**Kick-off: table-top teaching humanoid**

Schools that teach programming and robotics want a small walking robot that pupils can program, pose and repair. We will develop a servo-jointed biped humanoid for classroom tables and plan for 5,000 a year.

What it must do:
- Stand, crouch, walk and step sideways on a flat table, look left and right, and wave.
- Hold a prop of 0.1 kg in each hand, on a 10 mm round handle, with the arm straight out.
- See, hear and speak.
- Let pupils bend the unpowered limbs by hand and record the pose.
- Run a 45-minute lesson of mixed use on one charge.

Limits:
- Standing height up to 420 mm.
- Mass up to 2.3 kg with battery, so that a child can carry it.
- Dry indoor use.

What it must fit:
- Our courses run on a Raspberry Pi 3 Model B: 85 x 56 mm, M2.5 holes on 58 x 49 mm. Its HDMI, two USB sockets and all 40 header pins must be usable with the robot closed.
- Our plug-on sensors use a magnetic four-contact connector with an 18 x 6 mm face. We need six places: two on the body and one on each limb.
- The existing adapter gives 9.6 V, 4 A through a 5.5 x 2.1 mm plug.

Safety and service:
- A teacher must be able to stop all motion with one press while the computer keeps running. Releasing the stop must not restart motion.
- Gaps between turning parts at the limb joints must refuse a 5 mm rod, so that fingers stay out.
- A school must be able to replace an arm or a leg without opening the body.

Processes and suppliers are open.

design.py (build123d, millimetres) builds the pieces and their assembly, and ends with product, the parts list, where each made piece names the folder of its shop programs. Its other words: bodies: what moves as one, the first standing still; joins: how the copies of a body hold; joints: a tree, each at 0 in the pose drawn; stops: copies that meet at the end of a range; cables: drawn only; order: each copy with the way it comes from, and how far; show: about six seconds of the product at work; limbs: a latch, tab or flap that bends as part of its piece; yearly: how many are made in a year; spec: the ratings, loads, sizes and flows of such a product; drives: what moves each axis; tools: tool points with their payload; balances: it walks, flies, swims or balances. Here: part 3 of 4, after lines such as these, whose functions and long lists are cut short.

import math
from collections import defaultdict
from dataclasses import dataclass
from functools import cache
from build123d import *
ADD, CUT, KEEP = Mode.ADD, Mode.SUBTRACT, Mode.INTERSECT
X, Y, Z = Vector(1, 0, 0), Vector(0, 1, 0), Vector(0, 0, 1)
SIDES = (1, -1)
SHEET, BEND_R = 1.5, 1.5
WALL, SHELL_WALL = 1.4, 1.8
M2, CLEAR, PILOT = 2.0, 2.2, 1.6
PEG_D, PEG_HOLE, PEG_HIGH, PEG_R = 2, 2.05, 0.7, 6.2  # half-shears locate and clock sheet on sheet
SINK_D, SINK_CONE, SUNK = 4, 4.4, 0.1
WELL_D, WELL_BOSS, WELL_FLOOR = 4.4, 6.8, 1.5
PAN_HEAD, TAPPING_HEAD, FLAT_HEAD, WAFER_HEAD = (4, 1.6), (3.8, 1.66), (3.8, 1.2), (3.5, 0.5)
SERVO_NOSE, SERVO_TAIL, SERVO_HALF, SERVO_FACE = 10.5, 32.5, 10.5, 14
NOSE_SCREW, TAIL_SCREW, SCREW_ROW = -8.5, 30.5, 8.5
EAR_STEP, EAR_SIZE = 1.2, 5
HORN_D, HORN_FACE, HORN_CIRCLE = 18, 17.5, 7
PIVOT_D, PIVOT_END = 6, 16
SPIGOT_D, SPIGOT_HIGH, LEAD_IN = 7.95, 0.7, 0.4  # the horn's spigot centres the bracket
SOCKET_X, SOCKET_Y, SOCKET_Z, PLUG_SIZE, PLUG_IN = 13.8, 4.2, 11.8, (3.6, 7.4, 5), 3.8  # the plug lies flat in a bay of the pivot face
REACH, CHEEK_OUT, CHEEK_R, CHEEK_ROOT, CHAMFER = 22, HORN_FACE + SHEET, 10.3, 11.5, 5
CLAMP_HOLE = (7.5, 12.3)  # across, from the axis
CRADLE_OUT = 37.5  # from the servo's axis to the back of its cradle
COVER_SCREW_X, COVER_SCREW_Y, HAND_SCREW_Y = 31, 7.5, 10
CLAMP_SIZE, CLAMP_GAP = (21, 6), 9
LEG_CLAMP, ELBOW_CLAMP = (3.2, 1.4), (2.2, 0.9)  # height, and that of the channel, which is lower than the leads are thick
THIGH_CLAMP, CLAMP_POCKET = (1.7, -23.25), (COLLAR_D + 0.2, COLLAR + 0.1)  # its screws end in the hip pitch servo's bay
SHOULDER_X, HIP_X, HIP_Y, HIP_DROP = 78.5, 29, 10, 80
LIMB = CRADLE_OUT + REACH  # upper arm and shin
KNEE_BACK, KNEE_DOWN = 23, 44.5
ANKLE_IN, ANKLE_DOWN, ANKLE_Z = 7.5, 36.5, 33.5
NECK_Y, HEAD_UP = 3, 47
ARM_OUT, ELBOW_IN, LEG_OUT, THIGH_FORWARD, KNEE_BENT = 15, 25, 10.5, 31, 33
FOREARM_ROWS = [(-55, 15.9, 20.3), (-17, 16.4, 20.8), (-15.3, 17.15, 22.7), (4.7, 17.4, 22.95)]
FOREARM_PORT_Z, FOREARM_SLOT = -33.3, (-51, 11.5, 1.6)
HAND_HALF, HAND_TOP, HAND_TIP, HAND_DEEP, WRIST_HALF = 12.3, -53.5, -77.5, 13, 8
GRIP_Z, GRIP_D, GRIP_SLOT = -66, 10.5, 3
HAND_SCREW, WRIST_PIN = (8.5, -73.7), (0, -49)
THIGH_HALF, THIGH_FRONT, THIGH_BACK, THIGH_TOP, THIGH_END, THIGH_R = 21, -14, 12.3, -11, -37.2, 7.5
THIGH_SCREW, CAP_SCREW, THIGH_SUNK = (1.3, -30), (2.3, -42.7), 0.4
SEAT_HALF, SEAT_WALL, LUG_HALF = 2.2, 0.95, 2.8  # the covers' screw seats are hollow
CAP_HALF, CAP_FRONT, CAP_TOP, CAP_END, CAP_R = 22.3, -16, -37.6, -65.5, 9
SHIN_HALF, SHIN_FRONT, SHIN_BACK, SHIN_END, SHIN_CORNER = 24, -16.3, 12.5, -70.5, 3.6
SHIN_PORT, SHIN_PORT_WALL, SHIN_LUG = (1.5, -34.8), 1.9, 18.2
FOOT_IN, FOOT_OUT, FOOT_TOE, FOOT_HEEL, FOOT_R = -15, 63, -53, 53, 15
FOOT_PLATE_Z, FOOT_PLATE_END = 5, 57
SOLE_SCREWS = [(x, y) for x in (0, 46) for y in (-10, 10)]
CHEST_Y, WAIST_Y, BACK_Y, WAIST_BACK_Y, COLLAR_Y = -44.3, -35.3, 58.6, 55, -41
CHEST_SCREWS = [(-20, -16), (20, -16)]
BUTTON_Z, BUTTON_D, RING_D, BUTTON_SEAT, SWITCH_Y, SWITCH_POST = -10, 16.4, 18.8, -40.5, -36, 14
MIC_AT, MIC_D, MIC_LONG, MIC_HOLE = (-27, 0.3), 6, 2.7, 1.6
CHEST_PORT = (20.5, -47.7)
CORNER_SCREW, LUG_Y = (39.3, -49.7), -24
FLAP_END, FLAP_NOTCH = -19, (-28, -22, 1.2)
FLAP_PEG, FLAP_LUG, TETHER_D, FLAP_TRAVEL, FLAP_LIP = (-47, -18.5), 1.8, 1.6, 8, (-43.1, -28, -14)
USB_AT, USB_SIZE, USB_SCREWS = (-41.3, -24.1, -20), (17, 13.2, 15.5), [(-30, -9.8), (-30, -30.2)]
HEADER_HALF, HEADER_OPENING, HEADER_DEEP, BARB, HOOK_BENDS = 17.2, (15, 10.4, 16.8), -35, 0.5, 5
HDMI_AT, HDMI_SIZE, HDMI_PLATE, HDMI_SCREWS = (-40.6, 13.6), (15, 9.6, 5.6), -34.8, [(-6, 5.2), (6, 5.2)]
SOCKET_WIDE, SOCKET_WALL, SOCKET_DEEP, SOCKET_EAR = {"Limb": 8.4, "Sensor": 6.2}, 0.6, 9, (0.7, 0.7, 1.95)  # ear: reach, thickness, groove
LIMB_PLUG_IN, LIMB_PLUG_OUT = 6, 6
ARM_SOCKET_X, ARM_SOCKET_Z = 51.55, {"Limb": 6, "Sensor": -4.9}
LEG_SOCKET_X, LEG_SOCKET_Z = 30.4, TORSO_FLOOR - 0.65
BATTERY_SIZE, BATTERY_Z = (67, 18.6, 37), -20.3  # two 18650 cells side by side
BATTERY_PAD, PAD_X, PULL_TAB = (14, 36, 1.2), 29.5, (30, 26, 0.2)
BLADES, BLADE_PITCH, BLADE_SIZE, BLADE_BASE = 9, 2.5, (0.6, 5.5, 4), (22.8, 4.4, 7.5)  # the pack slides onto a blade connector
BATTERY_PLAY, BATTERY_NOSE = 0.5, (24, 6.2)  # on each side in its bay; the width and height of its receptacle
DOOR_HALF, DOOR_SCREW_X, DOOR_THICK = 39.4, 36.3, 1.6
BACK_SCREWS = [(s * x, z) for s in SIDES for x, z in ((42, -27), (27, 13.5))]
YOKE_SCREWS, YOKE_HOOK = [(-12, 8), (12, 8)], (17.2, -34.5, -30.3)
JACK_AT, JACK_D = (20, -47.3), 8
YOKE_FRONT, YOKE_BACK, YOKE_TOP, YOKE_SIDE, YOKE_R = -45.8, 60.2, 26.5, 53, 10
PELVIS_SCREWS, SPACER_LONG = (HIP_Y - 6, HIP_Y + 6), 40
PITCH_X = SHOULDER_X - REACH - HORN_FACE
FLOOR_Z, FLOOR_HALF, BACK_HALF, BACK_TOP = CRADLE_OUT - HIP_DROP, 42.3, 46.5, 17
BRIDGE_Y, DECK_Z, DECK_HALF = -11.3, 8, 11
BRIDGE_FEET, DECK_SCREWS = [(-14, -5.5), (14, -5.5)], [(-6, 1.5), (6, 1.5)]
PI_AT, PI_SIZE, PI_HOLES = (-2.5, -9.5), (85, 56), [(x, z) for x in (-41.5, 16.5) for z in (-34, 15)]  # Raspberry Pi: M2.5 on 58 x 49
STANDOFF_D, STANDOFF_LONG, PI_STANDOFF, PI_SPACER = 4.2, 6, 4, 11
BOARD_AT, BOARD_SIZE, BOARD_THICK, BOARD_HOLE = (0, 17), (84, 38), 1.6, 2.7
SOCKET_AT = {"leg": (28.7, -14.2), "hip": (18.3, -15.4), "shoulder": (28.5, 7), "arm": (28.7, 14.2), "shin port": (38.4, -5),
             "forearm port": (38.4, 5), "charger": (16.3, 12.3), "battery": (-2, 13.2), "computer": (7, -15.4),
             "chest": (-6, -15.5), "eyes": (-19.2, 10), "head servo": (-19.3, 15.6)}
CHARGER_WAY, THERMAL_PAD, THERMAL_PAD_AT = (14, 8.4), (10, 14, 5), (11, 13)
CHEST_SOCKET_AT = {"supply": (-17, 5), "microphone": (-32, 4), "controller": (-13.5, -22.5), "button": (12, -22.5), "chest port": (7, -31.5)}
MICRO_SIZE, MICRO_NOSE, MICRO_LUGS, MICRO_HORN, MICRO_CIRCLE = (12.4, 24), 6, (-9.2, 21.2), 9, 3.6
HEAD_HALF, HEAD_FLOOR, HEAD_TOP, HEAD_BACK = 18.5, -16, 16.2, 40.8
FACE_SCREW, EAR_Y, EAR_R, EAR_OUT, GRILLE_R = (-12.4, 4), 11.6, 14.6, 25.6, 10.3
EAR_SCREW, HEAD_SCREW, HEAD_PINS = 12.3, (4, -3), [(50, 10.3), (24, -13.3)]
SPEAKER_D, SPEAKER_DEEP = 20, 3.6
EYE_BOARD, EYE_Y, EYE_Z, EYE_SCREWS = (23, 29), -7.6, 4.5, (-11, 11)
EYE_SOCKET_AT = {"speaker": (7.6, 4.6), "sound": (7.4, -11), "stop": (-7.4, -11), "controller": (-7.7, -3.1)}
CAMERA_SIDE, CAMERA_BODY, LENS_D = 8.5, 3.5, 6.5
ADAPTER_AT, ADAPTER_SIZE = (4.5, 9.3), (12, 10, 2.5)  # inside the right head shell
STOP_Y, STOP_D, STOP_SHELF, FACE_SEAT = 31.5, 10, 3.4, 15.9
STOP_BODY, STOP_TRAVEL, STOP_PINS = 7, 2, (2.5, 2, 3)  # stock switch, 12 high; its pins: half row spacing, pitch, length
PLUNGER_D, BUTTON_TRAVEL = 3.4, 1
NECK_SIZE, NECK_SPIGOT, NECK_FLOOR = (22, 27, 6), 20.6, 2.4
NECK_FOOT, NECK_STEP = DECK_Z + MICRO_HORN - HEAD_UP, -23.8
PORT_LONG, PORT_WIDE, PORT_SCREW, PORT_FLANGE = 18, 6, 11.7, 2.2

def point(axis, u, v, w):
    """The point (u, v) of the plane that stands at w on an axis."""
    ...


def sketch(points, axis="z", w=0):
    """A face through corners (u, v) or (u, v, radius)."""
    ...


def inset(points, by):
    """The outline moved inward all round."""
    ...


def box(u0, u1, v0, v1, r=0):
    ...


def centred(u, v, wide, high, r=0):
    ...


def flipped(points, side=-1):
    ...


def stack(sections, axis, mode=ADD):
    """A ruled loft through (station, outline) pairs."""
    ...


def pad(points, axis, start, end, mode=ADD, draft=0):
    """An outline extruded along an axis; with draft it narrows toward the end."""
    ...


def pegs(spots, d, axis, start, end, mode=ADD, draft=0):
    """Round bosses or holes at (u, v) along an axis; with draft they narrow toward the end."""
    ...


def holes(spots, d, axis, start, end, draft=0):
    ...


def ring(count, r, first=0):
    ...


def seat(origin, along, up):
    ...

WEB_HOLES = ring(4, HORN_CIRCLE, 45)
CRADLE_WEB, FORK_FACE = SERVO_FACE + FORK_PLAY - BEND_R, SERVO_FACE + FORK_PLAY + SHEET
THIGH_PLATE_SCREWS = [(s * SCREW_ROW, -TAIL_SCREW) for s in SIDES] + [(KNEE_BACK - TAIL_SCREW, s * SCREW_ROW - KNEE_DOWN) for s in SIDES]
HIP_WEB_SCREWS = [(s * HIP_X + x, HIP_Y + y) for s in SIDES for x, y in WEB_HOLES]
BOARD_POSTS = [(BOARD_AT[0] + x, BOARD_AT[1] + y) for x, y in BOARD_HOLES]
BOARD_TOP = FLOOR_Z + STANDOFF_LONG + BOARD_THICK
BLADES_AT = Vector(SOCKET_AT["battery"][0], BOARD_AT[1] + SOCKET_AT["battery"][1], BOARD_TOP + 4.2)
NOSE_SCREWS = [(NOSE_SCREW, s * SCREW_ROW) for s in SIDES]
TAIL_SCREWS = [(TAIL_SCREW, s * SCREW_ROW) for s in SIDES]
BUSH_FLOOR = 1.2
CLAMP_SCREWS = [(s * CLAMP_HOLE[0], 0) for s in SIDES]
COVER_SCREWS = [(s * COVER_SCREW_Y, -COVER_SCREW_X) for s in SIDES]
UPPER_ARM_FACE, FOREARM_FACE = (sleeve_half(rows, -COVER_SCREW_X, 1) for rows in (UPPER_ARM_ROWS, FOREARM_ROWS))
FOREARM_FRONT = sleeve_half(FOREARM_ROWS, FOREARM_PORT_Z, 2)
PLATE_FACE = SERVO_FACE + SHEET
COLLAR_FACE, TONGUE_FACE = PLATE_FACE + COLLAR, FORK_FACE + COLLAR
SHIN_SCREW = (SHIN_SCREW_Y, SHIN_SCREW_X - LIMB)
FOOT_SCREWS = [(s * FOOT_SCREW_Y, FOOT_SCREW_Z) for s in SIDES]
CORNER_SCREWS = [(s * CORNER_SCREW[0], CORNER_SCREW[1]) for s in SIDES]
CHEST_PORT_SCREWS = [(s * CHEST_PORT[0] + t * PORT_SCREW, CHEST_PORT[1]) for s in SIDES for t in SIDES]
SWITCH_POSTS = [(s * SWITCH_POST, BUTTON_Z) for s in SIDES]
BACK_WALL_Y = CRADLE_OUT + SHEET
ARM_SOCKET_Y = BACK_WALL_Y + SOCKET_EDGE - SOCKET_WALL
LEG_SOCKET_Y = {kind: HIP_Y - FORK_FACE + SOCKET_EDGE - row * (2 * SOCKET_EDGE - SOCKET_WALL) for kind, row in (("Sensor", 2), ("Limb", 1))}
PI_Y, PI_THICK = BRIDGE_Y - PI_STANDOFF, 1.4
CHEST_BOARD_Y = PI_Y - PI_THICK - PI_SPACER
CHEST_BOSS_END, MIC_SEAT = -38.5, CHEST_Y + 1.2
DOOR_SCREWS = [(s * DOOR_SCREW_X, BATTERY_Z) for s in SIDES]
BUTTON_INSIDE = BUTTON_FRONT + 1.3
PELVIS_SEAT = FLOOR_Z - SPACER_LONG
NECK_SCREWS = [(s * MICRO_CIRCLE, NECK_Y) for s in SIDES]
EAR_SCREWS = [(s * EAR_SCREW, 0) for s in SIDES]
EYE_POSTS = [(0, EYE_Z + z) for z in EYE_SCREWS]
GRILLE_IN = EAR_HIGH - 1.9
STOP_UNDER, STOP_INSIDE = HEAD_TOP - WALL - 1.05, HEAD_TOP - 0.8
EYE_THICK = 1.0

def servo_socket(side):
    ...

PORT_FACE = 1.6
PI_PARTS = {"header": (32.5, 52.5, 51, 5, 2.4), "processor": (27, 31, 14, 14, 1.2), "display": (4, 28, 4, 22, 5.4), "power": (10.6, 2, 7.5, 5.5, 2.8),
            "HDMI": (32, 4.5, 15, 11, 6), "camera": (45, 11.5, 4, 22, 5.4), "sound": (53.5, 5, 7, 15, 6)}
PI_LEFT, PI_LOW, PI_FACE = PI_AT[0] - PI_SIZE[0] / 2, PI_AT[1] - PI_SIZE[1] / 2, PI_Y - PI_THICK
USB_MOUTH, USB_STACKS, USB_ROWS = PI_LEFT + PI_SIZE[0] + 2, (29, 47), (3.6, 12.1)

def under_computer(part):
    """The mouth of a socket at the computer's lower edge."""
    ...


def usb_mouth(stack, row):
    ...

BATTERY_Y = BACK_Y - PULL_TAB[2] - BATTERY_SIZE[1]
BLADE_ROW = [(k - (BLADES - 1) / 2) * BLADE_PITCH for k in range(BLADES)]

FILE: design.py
def make_battery():
    """Its nose holds the receptacle, whose slots have a lead-in; the bay guides it onto the blades."""
    (long, deep, high), (thick, reach, tall), (x, y, z) = BATTERY_SIZE, BLADE_SIZE, BLADES_AT - (0, BATTERY_Y, BATTERY_Z)
    tip = y + BLADE_BASE[1] / 2 + 0.4
    with BuildPart() as p:
        pad(box(0, deep, -high / 2, high / 2, 5), "x", -long / 2, long / 2)
        pad(centred(x, z, *BATTERY_NOSE, 0.8), "y", tip, 1)
        for at in BLADE_ROW:
            slot = centred(x + at, z, thick + 0.1, tall + 0.4)
            stack([(tip, inset(slot, -0.7)), (tip + 1, slot), (tip + reach + 0.4, slot)], "y", CUT)
    return p.part


def make_battery_socket():
    """Four blades for each pole, and one between them for the thermistor. Its tails are left out"""
    (wide, deep, high), (thick, reach, tall) = BLADE_BASE, BLADE_SIZE
    foot, tip = BOARD_TOP - BLADES_AT.Z, deep / 2 + reach
    with BuildPart() as p:
        pad(centred(0, 0, wide, deep), "z", foot, foot + high)
        for at in BLADE_ROW:
            pad([(0, -tall / 2), (tip, -tall / 2, 1), (tip, tall / 2, 1), (0, tall / 2)], "x", at - thick / 2, at + thick / 2)
    return p.part


def make_pull_tab():
    """Stuck to the pack by one end; the rest lies flat under the door."""
    with BuildPart() as p:
        pad(centred(0, 0, *PULL_TAB[:2], 3), "y", 0, PULL_TAB[2])
    return p.part


def make_battery_pad():
    """Keeps the pack off the chassis and its screws; the door squeezes it by a third."""
    with BuildPart() as p:
        pad(centred(0, 0, *BATTERY_PAD[:2], 2), "y", 0, BATTERY_PAD[2])
    return p.part


JACK_LONG, JACK_NUT = 11, 2


def make_charging_socket():
    with BuildPart() as p:
        pegs([(0, 0)], 10, "z", 0, 1.2)
        pegs([(0, 0)], JACK_D, "z", 0, -JACK_LONG)
        holes([(0, 0)], 5.7, "z", 1.2, -8)
        pegs([(0, 0)], 2, "z", -8, 0)
    return p.part


def make_power_switch():
    """A long-travel switch with three RGB lamps on its carrier."""
    with BuildPart() as p:
        pad(centred(0, 0, 2 * SWITCH_POST + 6, 14, 2), "y", SWITCH_Y, SWITCH_Y + 1.2)
        holes([(s * SWITCH_POST, 0) for s in SIDES], CLEAR, "y", SWITCH_Y, SWITCH_Y + 2)
        pad(centred(0, 0, 6, 6), "y", SWITCH_Y, SWITCH_Y - 3.5)
        holes([(0, 0)], PLUNGER_D + 0.06, "y", SWITCH_Y - 3.5, SWITCH_Y - 1.5 + BUTTON_TRAVEL)
    return p.part


def make_power_plunger():
    with BuildPart() as p:
        pegs([(0, 0)], PLUNGER_D, "y", SWITCH_Y - 1.5, BUTTON_INSIDE)
    return p.part


STOP_FOOT = STOP_SHELF + 4


def make_stop_switch():
    row, pitch, long = STOP_PINS
    with BuildPart() as p:
        pad(centred(0, 0, STOP_BODY, STOP_BODY), "z", STOP_SHELF, STOP_SHELF + STOP_BODY)
        pegs([(s * row, k * pitch) for s in SIDES for k in (-1, 0, 1)], 0.6, "z", STOP_SHELF, STOP_SHELF - long)
        holes([(0, 0)], PLUNGER_D + 0.06, "z", STOP_SHELF + STOP_BODY, STOP_FOOT - STOP_TRAVEL)
    return p.part


def make_stop_plunger():
    with BuildPart() as p:
        pegs([(0, 0)], PLUNGER_D, "z", STOP_FOOT, STOP_INSIDE)
    return p.part


def make_microphone():
    with BuildPart() as p:
        pegs([(0, 0)], MIC_D, "y", 0, MIC_LONG)
    return p.part


def make_speaker():
    with BuildPart() as p:
        pegs([(0, 0)], SPEAKER_D, "z", GRILLE_IN, GRILLE_IN - 1.6)
        pegs([(0, 0)], 11, "z", GRILLE_IN - 1.6, GRILLE_IN - SPEAKER_DEEP)
        holes([(0, 0)], SPEAKER_D - 2, "z", GRILLE_IN, GRILLE_IN - 0.6)
    return p.part


def make_camera():
    """The head of a camera on a flex: sensor and lens."""
    with BuildPart() as p:
        pad(centred(0, 0, CAMERA_SIDE, CAMERA_SIDE), "z", 0, CAMERA_BODY)
        pegs([(0, 0)], LENS_D, "z", CAMERA_BODY, 5)
        holes([(0, 0)], 2.5, "z", 4.5, 5)
    return p.part


def make_camera_adapter():
    """A carrier with a socket for the camera's short flex, and a latch for the ribbon from the computer."""
    wide, high, thick = ADAPTER_SIZE
    with BuildPart() as p:
        pad(centred(0, 0, wide, high, 1), "z", 0, 1)
        pad(box(0.5 - wide / 2, wide / 2 - 0.5, -high / 2, 4 - high / 2), "z", 1, thick)
        pad(centred(0, high / 4, 8, 3), "z", 1, thick - 0.5)
    return p.part


def screw(d, long, head, tapping, recess=1):
    """A shank under a head's section, with a cross recess."""
    tip = [(0, -long), (0.2, -long), (d / 2, 0.8 * d - long)] if tapping else [(0, -long), (d / 2 - 0.25, -long), (d / 2, 0.25 - long)]
    top = head[-1][1]
    with BuildPart() as p:
        revolve(sketch(tip + head + [(0, top)], "y"), Axis.Z)
        for wide, deep in ((recess * d, 0.25 * d), (0.25 * d, recess * d)):
            pad(centred(0, 0, wide, deep), "z", top - 0.4 * d, top, CUT)
    return p.part


def make_screw(d, long, head_d, head_high, tapping=False):
    return screw(d, long, [(d / 2, 0), (head_d / 2, 0), (head_d / 2, 0.45 * head_high), (0.3 * head_d, head_high)], tapping)


def make_flat_screw(long, tapping=False):
    """ISO 7046 head; the length includes it."""
    head_d, high = FLAT_HEAD
    return screw(M2, long, [(M2 / 2, -high), (head_d / 2, (head_d - SINK_CONE) / 2), (head_d / 2, 0)], tapping)


def make_wafer_screw(long):
    head_d, high = WAFER_HEAD
    return screw(M2, long, [(M2 / 2, 0), (head_d / 2, 0), (head_d / 2, high)], False, 0.7)


def make_hexagon(flats, long):
    """An M2 nut or spacer."""
    with BuildPart() as p:
        pad(ring(6, flats / math.sqrt(3)), "z", 0, long)
        holes([(0, 0)], M2, "z", 0, long)
    return p.part


def make_board_spacer():
    """M2.5, a stud at one end and a tapped hole in the other."""
    with BuildPart() as p:
        pad(ring(6, 4.5 / math.sqrt(3)), "z", 0, PI_SPACER)
        pegs([(0, 0)], 2.5, "z", 0, -5)
        holes([(0, 0)], 2.5, "z", PI_SPACER - 6, PI_SPACER)
    return p.part


def make_tube(outer, bore, long):
    with BuildPart() as p:
        pegs([(0, 0)], outer, "z", 0, long)
        holes([(0, 0)], bore, "z", 0, long)
    return p.part

# ---------------------------------------------------------------- where the links stand

LEG_DROP = (2 * REACH + KNEE_DOWN * math.cos(math.radians(THIGH_FORWARD)) + KNEE_BACK * math.sin(math.radians(THIGH_FORWARD))
            + LIMB * math.cos(math.radians(KNEE_BENT - THIGH_FORWARD)) + ANKLE_DOWN)
SHOULDER_Z = ANKLE_Z + ANKLE_IN * math.sin(math.radians(LEG_OUT)) + LEG_DROP * math.cos(math.radians(LEG_OUT)) + HIP_DROP
HAND = {1: "left", -1: "right"}
LINK = {"torso": Pos(0, 0, SHOULDER_Z), "head": Pos(0, 0, SHOULDER_Z + HEAD_UP)}
for s, hand in HAND.items():
    place = LINK["torso"]
    for link, move in (("shoulder", Pos(s * SHOULDER_X, 0, 0)), ("upper arm", Rot(0, -s * ARM_OUT, 0)),
                       ("forearm", Pos(0, 0, -LIMB) * Rot(0, s * ELBOW_IN, 0))):
        place = LINK[f"{hand} {link}"] = place * move
    place = LINK["torso"]
    for link, move in (("hip", Pos(s * HIP_X, HIP_Y, -HIP_DROP) * Rot(0, -s * LEG_OUT, 0)),
                       ("thigh", Pos(0, 0, -2 * REACH) * Rot(-THIGH_FORWARD, 0, 0)),
                       ("shin", Pos(0, KNEE_BACK, -KNEE_DOWN) * Rot(KNEE_BENT, 0, 0)),
                       ("ankle", Pos(0, 0, -LIMB) * Rot(THIGH_FORWARD - KNEE_BENT, 0, 0)),
                       ("foot", Pos(-s * ANKLE_IN, 0, -ANKLE_DOWN) * Rot(0, s * LEG_OUT, 0) * Pos(0, 0, -ANKLE_Z))):
        place = LINK[f"{hand} {link}"] = place * move


def spot(place, at=(0, 0, 0)):
    return [round(v, 4) for v in (place * Pos(*at)).position]


def heading(place, way):
    return [round(v, 6) for v in (place * Pos(*way)).position - place.position]


# ---------------------------------------------------------------- copies, and the order in which they go together

PLACES, BODIES = defaultdict(list), {body: [] for body in (*LINK, "power button", "stop button", "port flap", "header cover")}
JOINS, JOINTS, STOPS, DRIVES, HOOKS, LIMB_PLUGS, SERVOS = [], [], [], [], [], [], {}
LIFT = max(PEG_HIGH, SPIGOT_HIGH) + 0.05  # frees a peg or a spigot
STALL, RUNNING, SPEED = 1.2, 0.6, 270


def copy(piece, body, place):
    PLACES[piece].append(place)
    BODIES[body].append(f"{piece}-{len(PLACES[piece])}")
    return BODIES[body][-1]


class Bench:
    """The steps of one sub-assembly. A way is given in the frame that goes with it."""

    def __init__(self, name):
        self.name, self.steps = name, []

    def step(self, names, frame=None, way=None, travel=30):
        if isinstance(way, list):
            self.steps.append({"put": names, "path": [heading(frame, move) for move in way]})
        else:
            self.steps.append({"put": names, **({} if way is None else {"from": heading(frame, way), "travel": travel})})

    def put(self, piece, body, place, way=None, travel=30):
        name = copy(piece, body, place)
        self.step([name], place, way, travel)
        return name

    def drive(self, piece, body, frame, spots, axis, at, out, travel=10):
        """Screws, nuts or standoffs at (u, v) that bear on the plane at, and come from its side out."""
        way = point(axis, 0, 0, out)
        names = [copy(piece, body, frame * Location(Plane(point(axis, u, v, at), z_dir=way))) for u, v in spots]
        self.step(names, frame, way, travel)
        return names

    def take(self, other, frame, way, travel=30):
        self.steps.append({"group": other.name, "steps": other.steps})
        self.step(["@" + other.name], frame, way, travel)


def plug(bench, piece, body, place, socket, way=-Z, travel=LIMB_PLUG_IN + 1):
    JOINS.append([bench.put(piece, body, place, way, travel), socket, "press"])  # contacts and latch hold it, and a hand pulls it


def servo(joint, body, moves, frame, limits, socket, guard=True, turned=0, after=None):
    """A servo with its plug and guard. limits: the axis, and the controller's range about it from the standing pose.
    socket: the side of the one that is used. after: what must be out of its way."""
    bench = Bench(joint + " servo")
    parts = [copy("Servo case", body, frame), copy("Servo horn", moves, frame * Rot(0, 0, turned))]
    bench.step(parts)
    plug(bench, "Bus plug", body, frame * servo_socket(socket), parts[0], [(0, 0, -PLUG_IN - 0.1), (-8, 0, 0)])
    if guard:
        bench.put("Fin guard", body, frame, -X)
        bench.drive("Black screw M2x6", body, frame, NOSE_SCREWS, "z", SERVO_FACE, 1)
        if body != "torso":
            bench.drive("Black screw M2x6", body, frame, NOSE_SCREWS, "z", -SERVO_FACE, -1)
    on, driven = sorted((body, moves), key=list(LINK).index)
    JOINTS.append({"name": joint, "type": "hinge", "on": on, "moves": driven, "at": spot(frame), "axis": limits[0], "range": limits[1],
                   **({"after": after} if after else {})})
    DRIVES.append({"joint": joint, "by": parts, "rated": RUNNING, "peak": STALL, "speed": SPEED, "brake": False})
    SERVOS[joint] = (body, frame, parts[0])
    return bench


def turn(frame, bracket):
    """How far a horn stands turned on its servo to meet the holes of its bracket."""
    along = (frame.inverse() * bracket * Pos(1, 0, 0)).position
    return math.degrees(math.atan2(along.Y, along.X))


def socket(bench, kind, place, way, plug_way=-Z):
    """Where a limb's lead parts from the torso."""
    LIMB_PLUGS.append((kind + " plug", "torso", place, bench.put(kind + " socket", "torso", place, way, 20), plug_way))


def off_spigot(way, travel=45):
    """A servo leaves its fork (way 1), or a fork its servo: first off the horn's spigot, then out between the cheeks."""
    return [(0, 0, -way * LIFT), (way * travel, 0, 0)]


def screw_tail(bench, body, frame, spots=TAIL_SCREWS):
    for s in SIDES:
        bench.drive("Screw M2x6", body, frame, spots, "z", s * FORK_FACE, s)


def screw_web(bench, body, bracket, piece="Screw M2x4"):
    bench.drive(piece, body, bracket, WEB_HOLES, "x", SHEET - REACH, 1)


def close_joint(bench, joint, moves, bracket):
    """Four screws through the driven cheek, and the bush through the idle one."""
    body, frame, _ = SERVOS[joint]
    bench.drive("Screw M2x4", moves, bracket, ring(4, HORN_CIRCLE), "z", CHEEK_OUT, 1)
    bench.put("Pivot bush", body, frame * Rot(180, 0, 0), Z, 8)
    bench.drive("Black screw M2x5", body, frame, [(0, 0)], "z", -PIVOT_END - BUSH_FLOOR, -1)


ON_IDLE_CHEEK = seat((-CLAMP_HOLE[1], 0, -CHEEK_OUT), Y, -Z)


def clamp(bench, body, place, piece="Cable clamp", high=LEG_CLAMP[0]):
    bench.put(piece, body, place, Z, 8)
    bench.drive("Flat screw M2x5", body, place, CLAMP_SCREWS, "z", high - SUNK, 1)


def port(bench, body, place, way):
    names = [copy("Sensor port", body, place), copy("Port contacts", body, place)]
    bench.step(names, place, way, 8)
    JOINS.append([*names, "glue"])  # the connector's maker moulds the contacts in
    return names[0]


def push_button(name, on, place, way, travel, keeper):
    """A cap, trapped between its switch and the keeper that the switch's own spring holds it against."""
    bench, body = Bench(name + " button"), name.lower() + " button"
    switch, plunger = copy(name + " switch", on, place), copy(name + " plunger", body, place)
    bench.step([switch, plunger])
    cap = bench.put(name + " button", body, place, -way, 10)
    JOINS.append([cap, plunger, "press"])  # a push-on cap: its fit carries nothing, as the spring keeps the two together
    JOINTS.append({"name": body, "type": "slide", "on": on, "moves": body, "at": spot(place), "axis": list(way), "range": [0, travel],
                   "holds_by": [switch, plunger]})
    STOPS.extend([{"joint": body, "at": 0, "between": [cap, keeper]}, {"joint": body, "at": travel, "between": [plunger, switch]}])
    return bench, switch


def arm(s):
    hand, torso = HAND[s], LINK["torso"]
    shoulder, upper, fore = (f"{hand} {link}" for link in ("shoulder", "upper arm", "forearm"))
    pitch, roll, elbow = (f"{hand} {joint}" for joint in ("shoulder pitch", "shoulder roll", "elbow"))
    down, round_side = seat((0, 0, 0), -Z, -Y), Rot(0, 0, 90 - s * 90)
    at_pitch, at_roll, at_elbow = torso * seat((s * PITCH_X, 0, 0), Y, s * X), LINK[upper] * down, LINK[fore] * down
    roll_fork, elbow_fork = LINK[shoulder] * seat((0, 0, 0), s * X, -Y), LINK[upper] * Pos(0, 0, -LIMB) * down

    bench = Bench(f"{hand} arm")
    bench.put("Torso cradle", "torso", at_pitch)
    bench.take(servo(pitch, "torso", shoulder, at_pitch, ([-1, 0, 0], [-90, 90]), -s, False, 45), at_pitch, -X, 50)
    screw_tail(bench, "torso", at_pitch)
    bench.put("Joint bracket", shoulder, roll_fork, X)
    screw_web(bench, shoulder, roll_fork)

    link = Bench(upper)
    link.put("Arm cradle", upper, at_roll)
    link.put("Joint bracket", upper, elbow_fork, X)
    screw_web(link, upper, elbow_fork)
    link.take(servo(roll, upper, shoulder, at_roll, ([0, -s, 0], [-12 - ARM_OUT, 168 - ARM_OUT]), -s, turned=turn(at_roll, roll_fork)), at_roll, -X)
    screw_tail(link, upper, at_roll)
    bench.take(link, roll_fork, off_spigot(1))
    close_joint(bench, roll, shoulder, roll_fork)
    bench.put("Upper arm cover", upper, LINK[upper] * round_side, -Z, 75)
    bench.drive("Flat screw M2x4", upper, LINK[upper], COVER_SCREWS, "x", -s * (UPPER_ARM_FACE - SUNK), -s)

    link = Bench(fore)
    link.put(f"{hand.title()} hand back", fore, LINK[fore])
    link.put("Grip sleeve", fore, LINK[fore] * Pos(0, 0, GRIP_Z) * Rot(0, s * 45, 0), -Y, 20)
    link.put(f"{hand.title()} hand shell", fore, LINK[fore], -Y, 20)
    link.drive("Black flat tapping screw 2x18", fore, LINK[fore], flipped([HAND_SCREW], s), "y", SUNK - HAND_DEEP, -1, 22)
    link.put("Arm cradle", fore, at_elbow, -X)
    link.drive("Tapping screw 2x6", fore, LINK[fore], [(0, t * HAND_SCREW_Y) for t in SIDES], "z", SHEET - CRADLE_OUT, 1, 20)
    link.take(servo(elbow, fore, upper, at_elbow, ([0, s, 0], [-90 - ELBOW_IN, 90 - ELBOW_IN]), -s, turned=turn(at_elbow, elbow_fork),
                    after={roll: 75}), at_elbow, -X)
    screw_tail(link, fore, at_elbow)
    bench.take(link, elbow_fork, off_spigot(1))
    close_joint(bench, elbow, upper, elbow_fork)
    clamp(bench, upper, elbow_fork * ON_IDLE_CHEEK, "Elbow clamp", ELBOW_CLAMP[0])

    link = Bench(fore + " cover")
    cover = link.put(f"{hand.title()} forearm cover", fore, LINK[fore])
    (low, _, near), (high, _, far) = FOREARM_ROWS[:2]
    wall = Vector(0, near - far, high - low).normalized()
    JOINS.append([port(link, fore, LINK[fore] * seat((0, WALL - FOREARM_FRONT, FOREARM_PORT_Z), wall, wall.cross(-X)), [(0, 0, -8), (60, 0, 0)]),
                  cover, "glue"])
    bench.take(link, LINK[fore], -Z, 90)
    for t in SIDES:
        bench.drive("Flat screw M2x5", fore, LINK[fore], COVER_SCREWS, "x", t * (FOREARM_FACE - SUNK), t)
    return bench


def foot(s):
    hand = HAND[s]
    ankle, body, joint = f"{hand} ankle", f"{hand} foot", f"{hand} ankle roll"
    at_roll, fork = LINK[ankle] * seat((-s * ANKLE_IN, 0, -ANKLE_DOWN), s * X, Y), LINK[ankle] * seat((0, 0, 0), Z, -s * X)
    roll_fork = LINK[body] * seat((0, 0, ANKLE_Z), s * X, Y)

    link = Bench(ankle)
    link.put("Ankle frame", ankle, LINK[ankle] * Pos(-s * ANKLE_IN, 0, -ANKLE_DOWN) * Rot(0, 0, 90 - s * 90))
    link.put("Joint bracket", ankle, fork, X)
    screw_web(link, ankle, fork)
    unit = servo(joint, ankle, body, at_roll, ([0, s, 0], [-25 - LEG_OUT, 90 - LEG_OUT]), -s, False, turn(at_roll, roll_fork))
    for t in SIDES:
        washers = unit.drive("Spacer washer", ankle, at_roll, [(NOSE_SCREW, -s * SCREW_ROW)], "z", t * (SERVO_FACE - EAR_STEP), t)
        JOINS.append([*washers, SERVOS[joint][2], "glue"])
    link.take(unit, LINK[ankle], -Z)
    screw_tail(link, ankle, at_roll, [(x, -s * SCREW_ROW) for x in (NOSE_SCREW, TAIL_SCREW)])

    link.put(f"{hand.title()} foot bracket", body, LINK[body], [(0, LIFT, 0), (0, 0, -40)])
    close_joint(link, joint, body, roll_fork)

    bench, outward = Bench(body), LINK[body] * Rot(0, 0, 90 - s * 90)
    bench.put("Sole", body, outward)
    bench.put("Foot shell", body, outward, Z, 20)
    for x, out in ((FOOT_OUT, 1), (FOOT_IN, -1)):
        bench.drive("Flat tapping screw 2x6", body, LINK[body], FOOT_SCREWS, "x", s * (x - out * SUNK), s * out)
    bench.take(link, LINK[body], Z, 40)
    bench.drive("Screw M2x4", body, LINK[body], flipped(SOLE_SCREWS, s), "z", FOOT_PLATE_Z - WELL_FLOOR, -1)
    return bench, fork


def leg(s):
    hand = HAND[s]
    hip, thigh, shin, ankle = (f"{hand} {link}" for link in ("hip", "thigh", "shin", "ankle"))
    pitch, knee, ankle_pitch = (f"{hand} {joint}" for joint in ("hip pitch", "knee", "ankle pitch"))
    at_pitch, at_knee = LINK[thigh] * seat((0, 0, 0), -Z, -s * X), LINK[thigh] * seat((0, KNEE_BACK, -KNEE_DOWN), -Y, -s * X)
    at_ankle, knee_fork = LINK[shin] * seat((0, 0, -LIMB), Z, -s * X), LINK[shin] * seat((0, 0, 0), Z, -s * X)
    roll_fork, pitch_fork = LINK[hip] * seat((0, 0, 0), Z, Y), LINK[hip] * seat((0, 0, -2 * REACH), -Z, -s * X)
    across = heading(LINK[hip], X)
    shoe, ankle_fork = foot(s)

    bench = Bench(f"{hand} leg")
    bench.put("Shin cradle", shin, LINK[shin] * seat((0, 0, -LIMB), Z, -X))
    bench.put("Joint bracket", shin, knee_fork, X)
    screw_web(bench, shin, knee_fork)
    bench.take(servo(ankle_pitch, shin, ankle, at_ankle, (across, [KNEE_BENT - THIGH_FORWARD - 90, KNEE_BENT - THIGH_FORWARD + 90]), s,
                     turned=turn(at_ankle, ankle_fork)), at_ankle, -X, 45)
    screw_tail(bench, shin, at_ankle)
    bench.take(shoe, ankle_fork, off_spigot(-1))
    close_joint(bench, ankle_pitch, ankle, ankle_fork)

    link = Bench(thigh)
    link.put("Left thigh plate", thigh, LINK[thigh] * seat((SERVO_FACE, 0, 0), Y, X))
    link.take(servo(pitch, thigh, hip, at_pitch, (across, [THIGH_FORWARD - 86, THIGH_FORWARD + 84]), -s, turned=turn(at_pitch, pitch_fork)),
              LINK[thigh], -X)
    link.take(servo(knee, thigh, shin, at_knee, (across, [-11.5 - KNEE_BENT, 168.5 - KNEE_BENT]), -s, turned=turn(at_knee, knee_fork)),
              LINK[thigh], -X)
    link.drive("Screw M2x6", thigh, LINK[thigh], THIGH_PLATE_SCREWS, "x", PLATE_FACE, 1)
    link.put("Right thigh plate", thigh, LINK[thigh] * seat((-PLATE_FACE, 0, 0), Y, X), -Z)
    link.drive("Screw M2x6", thigh, LINK[thigh], THIGH_PLATE_SCREWS, "x", -PLATE_FACE, -1)
    clamp(link, thigh, LINK[thigh] * seat((s * PLATE_FACE, *THIGH_CLAMP), Y, s * X))
    link.put("Thigh cover", thigh, LINK[thigh], -Z, 60)
    for t in SIDES:
        link.drive("Flat screw M2x6", thigh, LINK[thigh], [THIGH_SCREW], "x", t * (THIGH_HALF - THIGH_SUNK), t)
    bench.take(link, knee_fork, off_spigot(1))
    close_joint(bench, knee, shin, knee_fork)
    clamp(bench, shin, knee_fork * ON_IDLE_CHEEK)

    bench.put(f"{hand.title()} shin cover", shin, LINK[shin], -Y, 45)
    bench.drive("Flat screw M2x10", shin, LINK[shin], [SHIN_SCREW], "x", -s * (SHIN_HALF - SUNK), -s, 12)
    bench.drive("Wafer screw M2x3", shin, LINK[shin], [SHIN_SCREW], "x", s * (TONGUE_FACE + SEAT_WALL), s, 12)  # through the port's opening
    wall = LINK[shin] * seat((s * (SHIN_HALF - SHIN_PORT_WALL - 0.02), *SHIN_PORT), Z, s * X)
    port(bench, shin, wall, [(0, 0, -PORT_FACE), (0, -s * 18, 0)])
    bench.drive("Flat screw M2x4", shin, wall, [(t * PORT_SCREW, 0) for t in SIDES], "z", SHIN_PORT_WALL + 0.02 - SUNK, 1)
    bench.put("Knee cap", thigh, LINK[thigh], -Y, 35)
    for t in SIDES:
        bench.drive("Flat screw M2x8", thigh, LINK[thigh], [CAP_SCREW], "x", t * (CAP_HALF - SUNK), t, 12)

    link = Bench(hip)
    link.put("Joint bracket", hip, pitch_fork)
    link.put("Joint bracket", hip, roll_fork, X)
    screw_web(link, hip, roll_fork, "Screw M2x5")
    link.drive("Nut M2", hip, pitch_fork, WEB_HOLES, "x", SHEET - REACH, 1)
    bench.take(link, pitch_fork, off_spigot(-1))
    close_joint(bench, pitch, hip, pitch_fork)
    for fork in (roll_fork, pitch_fork):
        clamp(bench, hip, fork * ON_IDLE_CHEEK)
    return bench, roll_fork


def hip_servo(s):
    hand = HAND[s]
    frame, joint = LINK["torso"] * seat((s * HIP_X, HIP_Y, -HIP_DROP), Z, Y), f"{hand} hip roll"
    bench, clear = Bench(joint), {"left shoulder roll": 120, "right shoulder roll": 120, f"{HAND[-s]} hip roll": 40}
    bench.put("Torso cradle", "torso", frame)
    bench.take(servo(joint, "torso", f"{hand} hip", frame, ([0, -s, 0], [-30 - LEG_OUT, 90 - LEG_OUT]), -s, turned=-s * LEG_OUT, after=clear),
               frame, -X, 55)
    screw_tail(bench, "torso", frame)
    bench.drive("Flat screw M2x6", "torso", frame, NOSE_SCREWS, "z", -FORK_FACE, -1)  # the bracket's collars pass over their heads
    return bench


def bridge():
    torso, bench = LINK["torso"], Bench("bridge")
    frame = bench.put("Bridge", "torso", torso)
    posts = [copy("Standoff M2.5x4", "torso", torso * seat((x, BRIDGE_Y, z), X, -Y)) for x, z in PI_HOLES]
    bench.step(posts, torso, Y, 8)
    JOINS.extend([post, frame, "press"] for post in posts)  # self-clinching
    neck = torso * Pos(0, NECK_Y, DECK_Z)
    parts = [copy("Head servo case", "torso", neck), copy("Head servo horn", "head", neck)]
    bench.step(parts, torso, Z, 25)
    bench.drive("Screw M2x4", "torso", neck, [(0, y) for y in MICRO_LUGS], "z", 1.5, 1)
    JOINTS.append({"name": "head yaw", "type": "hinge", "on": "torso", "moves": "head", "at": spot(neck), "axis": [0, 0, 1], "range": [-75, 75]})
    DRIVES.append({"joint": "head yaw", "by": parts, "rated": 0.2, "peak": 0.4, "speed": 300, "brake": False})
    return bench


def computer():
    torso, bench = LINK["torso"], Bench("computer")
    board, (along, up, _, _, tall) = bench.put("Computer", "torso", torso), PI_PARTS["processor"]
    JOINS.append([bench.put("Heat sink", "torso", torso * seat((PI_LEFT + along, PI_FACE - tall, PI_LOW + up), X, -Y), Z, 10), board, "glue"])
    mouths = [("USB", usb_mouth(stack, USB_ROWS[0])) for stack in USB_STACKS] + [("HDMI", under_computer("HDMI")), ("Sound", under_computer("sound"))]
    for kind, mouth in mouths:
        plug(bench, kind + " plug", "torso", torso * mouth, board, travel=16)
    return bench


def front_shell():
    torso, bench = LINK["torso"], Bench("front shell")
    shell, button = bench.put("Front shell", "torso", torso), torso * Pos(0, 0, BUTTON_Z)
    bench.put("Chest plate", "torso", torso, -Y, 15)
    bench.drive("Tapping screw 2x6", "torso", torso, CHEST_SCREWS, "y", CHEST_BOSS_END + 1.3, 1)
    lens = bench.put("Light ring", "torso", button, Y, 15)
    JOINS.append([lens, shell, "glue"])
    bench.take(push_button("Power", "torso", button, Y, BUTTON_TRAVEL, lens)[0], torso, Y, 20)
    bench.drive("Tapping screw 2x6", "torso", torso, SWITCH_POSTS, "y", SWITCH_Y + 1.2, 1)
    JOINS.append([bench.put("Microphone", "torso", torso * Pos(MIC_AT[0], MIC_SEAT, MIC_AT[1]), Y, 10), shell, "glue"])
    for s in SIDES:
        port(bench, "torso", torso * seat((s * CHEST_PORT[0], WAIST_Y + SHELL_WALL, CHEST_PORT[1]), X, -Y), -Z)
    bench.drive("Black flat screw M2x4", "torso", torso, CHEST_PORT_SCREWS, "y", WAIST_Y + SUNK, -1)
    bench.put("USB sockets", "torso", torso, Y, 40)
    bench.drive("Tapping screw 2x6", "torso", torso, USB_SCREWS, "y", USB_AT[1] + 1.2, 1)
    bench.put("HDMI socket", "torso", torso, Y, 40)
    bench.drive("Tapping screw 2x6", "torso", torso, HDMI_SCREWS, "y", HDMI_PLATE + 1.2, 1)
    for s in SIDES:
        for kind, y in LEG_SOCKET_Y.items():
            socket(bench, kind, torso * seat((s * LEG_SOCKET_X, y, LEG_SOCKET_Z), -Y, Z), -X, [(0, 0, -LIMB_PLUG_IN - 0.2), (30, 0, 0)])
    lid, (x, low, high) = bench.put("Header cover", "header cover", torso, -Y, 20), HEADER_OPENING
    for s, hand in HAND.items():
        first, last = sorted((s * (x - 2), s * (x + 1)))
        HOOKS.append({"name": f"{hand} lid hook", "of": lid, "box": [[first, COLLAR_Y + 0.3, low], [last, HEADER_DEEP + 3, high]],
                      "at": [s * (x - 0.7), COLLAR_Y + 0.3, low], "axis": [0, 0, s], "range": [0, HOOK_BENDS]})
    JOINTS.append({"name": "header cover", "type": "slide", "on": "torso", "moves": "header cover", "at": spot(torso, (0, COLLAR_Y, low)),
                   "axis": list(-Y), "range": [0, 10], "comes_out": True, "holds_by": [lid, shell],
                   "after": {hook["name"]: HOOK_BENDS for hook in HOOKS}})
    STOPS.append({"joint": "header cover", "at": 0, "between": [lid, shell]})
    flap = bench.put("Port flap", "port flap", torso, -Y, 40)
    JOINTS.append({"name": "port flap", "type": "slide", "on": "torso", "moves": "port flap", "at": spot(torso, (FLAP_PEG[0], FLAP_END, FLAP_PEG[1])),
                   "axis": list(-Y), "range": [0, FLAP_TRAVEL], "holds_by": [flap, shell]})
    STOPS.extend({"joint": "port flap", "at": at, "between": [flap, shell]} for at in (0, FLAP_TRAVEL))
    return bench


def rear_shell():
    torso, bench = LINK["torso"], Bench("rear shell")
    bench.put("Rear shell", "torso", torso)
    bench.put("Charging socket", "torso", torso * seat((JACK_AT[0], WAIST_BACK_Y, JACK_AT[1]), X, Y), Z, 15)
    bench.drive("Socket nut", "torso", torso, [JACK_AT], "y", WAIST_BACK_Y - SHELL_WALL, -1, 15)
    for s in SIDES:
        for kind, z in ARM_SOCKET_Z.items():
            socket(bench, kind, torso * seat((s * ARM_SOCKET_X, ARM_SOCKET_Y, z), Y, -s * X), [(-6.5, 0, 0), (0, s * z / 3, 0), (0, 0, -12)])
    return bench


def head_shell(s):
    frame, hand = LINK["head"], HAND[s]
    bench, ear, place = Bench(hand + " head shell"), Bench(hand + " ear"), frame * seat((s * HEAD_HALF, EAR_Y, 0), s * Y, s * X)
    shell = bench.put(f"{hand.title()} head shell", "head", frame)
    JOINS.append([ear.put("Ear", "head", place), ear.put("Speaker", "head", place, -Z, 10), "glue"])
    bench.take(ear, place, Z, 10)
    bench.drive("Tapping screw 2x6", "head", place, EAR_SCREWS, "z", -WALL, -1)
    return bench, shell


def head(bench):
    frame = LINK["head"]
    bench.put("Neck", "head", frame, Z)
    bench.drive("Screw M2x5", "head", frame, NECK_SCREWS, "z", NECK_FOOT + NECK_FLOOR, 1, 25)

    face, eyes = Bench("face"), frame * seat((0, EYE_Y + EYE_THICK, EYE_Z), X, -Y)
    front = face.put("Face frame", "head", frame)
    JOINS.append([face.put("Window", "head", frame, -Y, 10), front, "glue"])
    board = Bench("eyes")
    JOINS.append([board.put("Eye board", "head", eyes), board.put("Camera", "head", eyes * Pos(0, 0, EYE_THICK), Z, 10), "glue"])
    board.put("Lens hood", "head", eyes * Pos(0, 0, EYE_THICK), Z, 10)
    face.take(board, frame, Y, 20)
    face.drive("Tapping screw 2x6", "head", frame, EYE_POSTS, "y", EYE_Y + EYE_THICK, 1)

    half, shell = head_shell(-1)
    JOINS.append([half.put("Camera adapter", "head", frame * seat((WALL - HEAD_HALF, *ADAPTER_AT), Y, X), Z, 25), shell, "glue"])
    half.take(face, frame, X, 35)
    half.drive("Tapping screw 2x6", "head", frame, [FACE_SCREW], "x", -FACE_SEAT, -1)
    stop = Bench("stop")
    shelf = stop.put("Stop bracket", "head", frame)
    button, switch = push_button("Stop", "head", frame * Pos(0, STOP_Y, 0), -Z, STOP_TRAVEL, shell)
    stop.take(button, frame, Z, 10)
    JOINS.append([switch, shelf, "glue"])
    half.take(stop, frame, X, 15)
    half.drive("Flat screw M2x4", "head", frame, flipped([HEAD_SCREW]), "y", HEAD_BACK - SUNK, 1)
    bench.take(half, frame, -X, 35)
    bench.take(head_shell(1)[0], frame, X, 35)
    bench.drive("Flat screw M2x4", "head", frame, [HEAD_SCREW], "y", HEAD_BACK - SUNK, 1)
    bench.drive("Tapping screw 2x6", "head", frame, [FACE_SCREW], "x", FACE_SEAT, 1)


def robot():
    torso, bench = LINK["torso"], Bench("robot")
    chassis = bench.put("Chassis", "torso", torso)
    posts = [copy("Standoff M2.5x6", "torso", torso * Pos(x, y, FLOOR_Z)) for x, y in BOARD_POSTS]
    bench.step(posts, torso, -Z, 10)
    JOINS.extend([post, chassis, "press"] for post in posts)  # self-clinching
    bench.drive("Hexagon spacer", "torso", torso, [(0, y) for y in PELVIS_SCREWS], "z", FLOOR_Z, -1)
    bench.drive("Screw M2x5", "torso", torso, [(0, y) for y in PELVIS_SCREWS], "z", FLOOR_Z + SHEET, 1)
    bench.put("Pelvis cover", "torso", torso, -Z, 40)
    bench.drive("Screw M2x5", "torso", torso, [(0, y) for y in PELVIS_SCREWS], "z", PELVIS_SEAT - WELL_FLOOR, -1)
    for s in SIDES:
        bench.take(hip_servo(s), torso, [(0, 0, -LIFT), (s * 40, 0, 0)])
    bench.drive("Screw M2x4", "torso", torso, HIP_WEB_SCREWS, "z", FLOOR_Z + SHEET, 1)
    JOINS.append([bench.put("Thermal pad", "torso", torso * Pos(*THERMAL_PAD_AT, FLOOR_Z + SHEET), Z, 70), chassis, "glue"])
    board = Bench("controller")
    JOINS.append([board.put("Controller board", "torso", torso * Pos(*BOARD_AT, FLOOR_Z + STANDOFF_LONG)),
                  board.put("Battery socket", "torso", torso * Pos(BLADES_AT), Z, 10), "solder"])
    bench.take(board, torso, [(0, 0, 1), (0, -1, 0), (0, 0, 70)])  # its blades enter the wall's window last
    bench.drive("Screw M2.5x5", "torso", torso, BOARD_POSTS, "z", FLOOR_Z + STANDOFF_LONG + BOARD_THICK, 1)
    for s in SIDES:
        bench.take(arm(s), torso, [(0, -LIFT, 0), (s * 50, 0, 0)])
        bench.drive("Flat screw M2x4", "torso", torso, [(s * PITCH_X + x, z) for x, z in WEB_HOLES], "y", BACK_WALL_Y, 1)
        JOINS.append([bench.put("Battery pad", "torso", torso * Pos(s * PAD_X, BACK_WALL_Y, BATTERY_Z), Y, 10), chassis, "glue"])
    bench.take(bridge(), torso, Z, 70)
    bench.drive("Screw M2x4", "torso", torso, BRIDGE_FEET, "z", FLOOR_Z + 2 * SHEET, 1)
    bench.drive("Flat screw M2x4", "torso", torso, DECK_SCREWS, "y", BACK_WALL_Y, 1)
    bench.take(computer(), torso, -Y, 25)
    bench.drive("Screw M2.5x5", "torso", torso, PI_HOLES[:1], "y", PI_FACE, -1)
    bench.drive("Board spacer", "torso", torso, PI_HOLES[1:], "y", PI_FACE, -1)
    bench.put("Chest board", "torso", torso * seat((0, CHEST_BOARD_Y, 0), X, -Y), Z, 20)
    bench.drive("Screw M2.5x5", "torso", torso, PI_HOLES[1:], "y", CHEST_BOARD_Y - BOARD_THICK, -1)
    bench.take(front_shell(), torso, -Y, 55)
    bench.drive("Black screw M2x4", "torso", torso, CORNER_SCREWS, "y", LUG_Y - WELL_FLOOR, -1, 15)
    bench.take(rear_shell(), torso, Y, 70)
    bench.drive("Black screw M2x4", "torso", torso, BACK_SCREWS, "y", BACK_WALL_Y + WELL_FLOOR, 1, 25)
    JOINS.append([bench.put("Shoulder cover", "torso", torso, Z, 35), "Front shell-1", "snap"])
    bench.drive("Flat tapping screw 2x6", "torso", torso, YOKE_SCREWS, "y", YOKE_BACK - SUNK, 1)
    head(bench)
    for s, hand in HAND.items():
        limb, fork = leg(s)
        bench.take(limb, fork, off_spigot(-1, 40))
        close_joint(bench, f"{hand} hip roll", f"{hand} hip", fork)
    for lead in LIMB_PLUGS[::-1]:
        plug(bench, *lead)
    pack = Bench("battery")
    JOINS.append([pack.put("Battery", "torso", torso * Pos(0, BATTERY_Y, BATTERY_Z)),
                  pack.put("Pull tab", "torso", torso * Pos(0, BACK_Y - PULL_TAB[2], BATTERY_Z), Y, 5), "glue"])
    bench.take(pack, torso, Y, 25)
    bench.put("Battery door", "torso", torso, Y, 10)
    bench.drive("Black flat tapping screw 2x6", "torso", torso, DOOR_SCREWS, "y", BACK_Y + DOOR_THICK - SUNK, 1)
    return bench.steps


ORDER = robot()

# ---------------------------------------------------------------- wiring
# 9.6 V, 4 A: adapter -> charging socket -> controller J1 -> fuse F4 and clamp D5 -> diode D2 -> converter U3, and charger U5, 1 A -> battery.
#   Only the adapter enables the charger, through the diode D4, so a reversed one reaches nothing. Charging stops outside 0 to 45 C by the
#   pack's thermistor, on the middle blade of J2.
# 7.4 V, 35 A: battery with its protection -> blade connector J2 -> a fuse and a switch for each limb. The pack has no leads: it plugs in as it
#   slides into its bay, and its tab pulls it out. All 17 servos stalled take 32.8 A, and with the converter's 3 A stay under its 45 A peak.
#   Each switch is pulled off to the battery's own pole; the stop switch (J5, through the eye board) lies in the drive that turns them on,
#   so it cuts all 17 servos, as a broken lead does, and leaves the computer on. It also clears the latch U8, which keeps them off after the
#   stop is released, until the microcontroller, which reads the stop, is told to start again. The switches turn on slowly, through R27,
#   so that starting the servos leaves the computer's supply steady.
# Servo rails, three-wire bus with a driver and position sensor in each servo. There are no brakes and no fans. No current passes through a
#   servo: each 3 A bus plug has a spliced drop of its own and bears one servo's 2 A.
#   Legs, 10 A stalled: F11, F12 (12 A) -> J11, J12 (8 A) -> limb socket (8 A) -> hip pitch, knee, ankle pitch, ankle roll; J18, J19: hip roll.
#   Arms, 6 A stalled: F13, F14 (8 A) -> J15, J16 (8 A) -> limb socket -> shoulder roll, elbow; J13, J14: shoulder pitch; F14 -> J17: head servo.
# 5 V, 4 A: fuse F3 -> converter U3 -> J3 -> chest board -> computer, 2.5 A (camera, microphone, USB and HDMI sockets, 40-pin header);
#   J5 -> eye board, 0.6 A (eye lamps, the amplifiers of both speakers); load switch U6, 0.5 A -> the six sensor ports, which have an I2C bus of
#   their own behind resistors and ESD diodes: J21 to J24 -> sensor sockets of the limbs; J4 -> chest board -> chest ports, and the power button.
# 3.3 V, 0.1 A: regulator U2 -> microcontroller U1, motion sensor U4. Switched off, the robot takes about 50 uA, and the power button wakes it.
# A plated hole of the controller and its standoff tie the chassis to ground.
#
# The order of plugging: hip, shoulder and head leads while the chassis stands bare, and the camera's ribbon in the computer before the chest
#   board covers its latch. The front shell's own leads have loops, and are plugged with the shell held 55 off; those of its leg sockets from
#   the open sides, once it is on. The rear shell's leads have loops too: with it held 40 off, the arm sockets' are plugged from the sides,
#   the charger's from below. The head's two leads and the ribbon, which narrows to 0.5 pitch, stand out of the closed torso, and the neck slips
#   over their ends. With the head's right half in place they are plugged through its open side, the ribbon in the camera adapter; then the left
#   speaker, with its half held 35 off. A forearm's port lead has a loop that lets its sleeve travel 90; it is tucked in from the wrist.
# A leg's leads are clamped on each side of hip pitch and knee, and cross these joints with slack for their whole range.

TRUNK, LEAD, DROP, FINE, RIBBON = 1.6, 1.2, 1, 0.9, 0.4
PAIR = ((1, "red plastic"), (-1, "black plastic"))

ON_CHEEK, ON_THIGH, ON_ELBOW = CHEEK_OUT + TRUNK / 2, PLATE_FACE + TRUNK / 2, CHEEK_OUT + DROP / 2
CLAMP_NEAR, CLAMP_FAR = (CLAMP_HOLE[1] + s * CLAMP_SIZE[1] / 2 for s in (-1, 1))  # a clamp's two edges, from its joint's axis
PLUG_END = SOCKET_X + PLUG_SIZE[2] - PLUG_IN
BEHIND_PI, ON_CHEST_BOARD = (PI_Y + BRIDGE_Y - SHEET) / 2, CHEST_BOARD_Y - BOARD_THICK - 1.5
UP, DOWN, AHEAD, BACK, OUT, IN = (0, 0, 1), (0, 0, -1), (0, -1, 0), (0, 1, 0), (1, 0, 0), (-1, 0, 0)
CABLES = []


def cable(s, stops, d=LEAD, finish="#e6e0dc plastic"):
    """stops: (link, place, heading) as on the left side."""
    through = []
    for link, at, way in stops:
        body = link if link in LINK else f"{HAND[s]} {link}"
        through.append([body, spot(LINK[body], [sign * v for sign, v in zip((s, 1, 1), at)]),
                        heading(LINK[body], Vector(s * way[0], *way[1:]).normalized())])
    CABLES.append({"d": d, "finish": finish, "through": through})


def on(link, *stops):
    return [(link, at, way) for at, way in stops]


def off_board(socket, high=7, across=0):
    """A lead rises from its socket on the controller."""
    x, y = SOCKET_AT[socket]
    return on("torso", *[((x + across, BOARD_AT[1] + y, z), UP) for z in (BOARD_TOP, BOARD_TOP + high)])


def on_chest_board(socket, way, across=0):
    """A lead lies flat in its socket on the chest board."""
    x, z = CHEST_SOCKET_AT[socket]
    return "torso", (x + across, ON_CHEST_BOARD + 1, z), way


def off_eyes(socket, across=0, up=0):
    x, z = EYE_SOCKET_AT[socket]
    return on("head", *[((x + across, EYE_Y + EYE_THICK + y, EYE_Z + z + up), BACK) for y in (0, 3)])


def through_neck(x, y=0):
    """Down through the neck, and out over the deck into a loop that lets the head turn."""
    side = math.copysign(1, x)
    return [("head", (x, y - 4, NECK_FOOT + 2), DOWN), *on("torso", ((x + side * 6, y - 6, 14), (side, 0, -0.2)),
            ((x + side * 15, y + 3, 12), (0, 1, -0.4)), ((x + side * 15, y + 12, 1), DOWN))]


def behind_computer(x):
    """Through the bridge's window, and down to the computer's lower edge."""
    return on("torso", ((x + 5, 0, -14), (-0.3, -1, -0.4)), ((x, BEHIND_PI, -25), DOWN), ((x, BEHIND_PI, -37), DOWN))


def under_bridge(k):
    """From the controller's front edge to the chest board's face."""
    return on("torso", ((-18, k - 6, k - 24), IN), ((k - 27.5, -7, -33), DOWN), ((k - 28, -15, -40.5), AHEAD), ((k - 31, -26, -40), AHEAD),
              ((k - 25, -32, -35), (1, 0, 1)))


def behind_wall(k, z):
    """Round the edge of the chassis' back wall, and in a loop to a socket behind the shoulder."""
    return on("torso", ((43, 30, k - 18), (1, 0.6, 0)), ((47.7, 38, k - 17), BACK), ((44 + k, 50, k - 12), (-0.3, 0.5, 1)),
              ((39, 51, z + 1), (-0.6, -0.5, 0.6)), ((36.5, 45, z + 1), (0, -1, -0.2)), ((ARM_SOCKET_X - SOCKET_DEEP, ARM_SOCKET_Y, z), OUT))


def leg_socket(kind, z):
    return "torso", (LEG_SOCKET_X, LEG_SOCKET_Y[kind], LEG_SOCKET_Z + z), DOWN


def over_hip(k):
    """In lane k through both clamps of the hip link, and in a bow over the pitch axis. The leads dip under the thigh cover where the cheek's
    round nose keeps the same gap at every angle, and the thigh's clamp holds them there."""
    y, z = THIGH_CLAMP
    return [("torso", (HIP_X + 8 - k, -15 + k, -72.1), (0, -0.5, -1)),
            *on("hip", ((-k, -ON_CHEEK - 4.8, -1.9), (-0.7, 1.1, -1)), ((-k, -ON_CHEEK, -CLAMP_NEAR), DOWN), ((-k, -ON_CHEEK, -CLAMP_FAR), DOWN),
                ((8, -20, -23 - k), (1, 0.2, 0)), ((15.7, -6.2, -20.7 - k), (0.4, 1, -0.3)), ((ON_CHEEK, k - 0.9, CLAMP_FAR - 2 * REACH), DOWN),
                ((ON_CHEEK, k, CLAMP_NEAR - 2 * REACH), DOWN), ((20.8, k, -37.8), (0.7, 0, -1))),
            *on("thigh", ((21, k + 1, -7), (-0.6, 0.1, -1)), ((19.3, k + 1.4, -12.5), (-0.3, 0, -1)), ((ON_THIGH, k + 2, z + 3), (0, 0.4, -1)))]


def over_knee(k):
    """From the thigh's clamp in a slack wave across the knee's axis, where bending does not lengthen the way, and through the shin's clamp."""
    return [*on("thigh", ((ON_THIGH, k + 4.5, THIGH_CLAMP[1] - 3), (0, 0.4, -1)), ((18.2, k + 6.1, -32), (0.1, 0, -1)),
                ((20, 12, k - 39), (0.2, 1, -0.2)), ((21, 17 + k / 2, k - 39.2), (0, 1, 0))),
            *on("shin", ((ON_CHEEK, k, -CLAMP_NEAR), DOWN), ((ON_CHEEK, k, -CLAMP_FAR), DOWN))]


def over_shoulder(k, z):
    """From its plug, in a loop that lets the shoulder turn."""
    return [*on("torso", ((ARM_SOCKET_X + LIMB_PLUG_OUT, ARM_SOCKET_Y, z), OUT), ((64 + k, 42 + k, z - 10), DOWN), ((58 + k, 34, -34 - k), AHEAD)),
            ("shoulder", (-22, 24 - k, k - 21), (0.2, -0.8, 1)), ("upper arm", (-12.5, 16.2, k / 2 - 13.3), OUT)]


def over_elbow(k):
    """Through the elbow's clamp and across its axis, where bending changes the length least."""
    return [*on("upper arm", ((k, 18.4, -37.5), (0, 0.3, -1)), ((k, ON_ELBOW, CLAMP_HOLE[1] - LIMB + 4), DOWN),
                ((k, ON_ELBOW, CLAMP_HOLE[1] - LIMB - 3), DOWN), ((k + 3, 20.2, -LIMB), DOWN)), ("forearm", (k, 19.8, -10), (-0.2, -0.1, -1))]


def round_port(way):
    """Down (-1) or up one side of the loop that lets the forearm's sleeve slide right off the hand."""
    stops = ((12, -16.5, -28), (12, -16.3, -41), (5, -15, -48))
    return on("forearm", *[((way * x, y, z), heading) for (x, y, z), heading in zip(stops, ((0, 0, way), (0, 0, way), OUT))])[::-way]


LANE = 0.9  # a leg's trunk and sensor lead lie so far each side of the middle
THIGH_SPLICE, KNEE_SPLICE = over_hip(LANE)[-1], over_knee(LANE)[0]  # on the two edges of the thigh's clamp
SHIN_SPLICE, ARM_SPLICE = ("shin", (16.6, 5.2, -32), DOWN), ("upper arm", (1.5, 17.3, -29), DOWN)
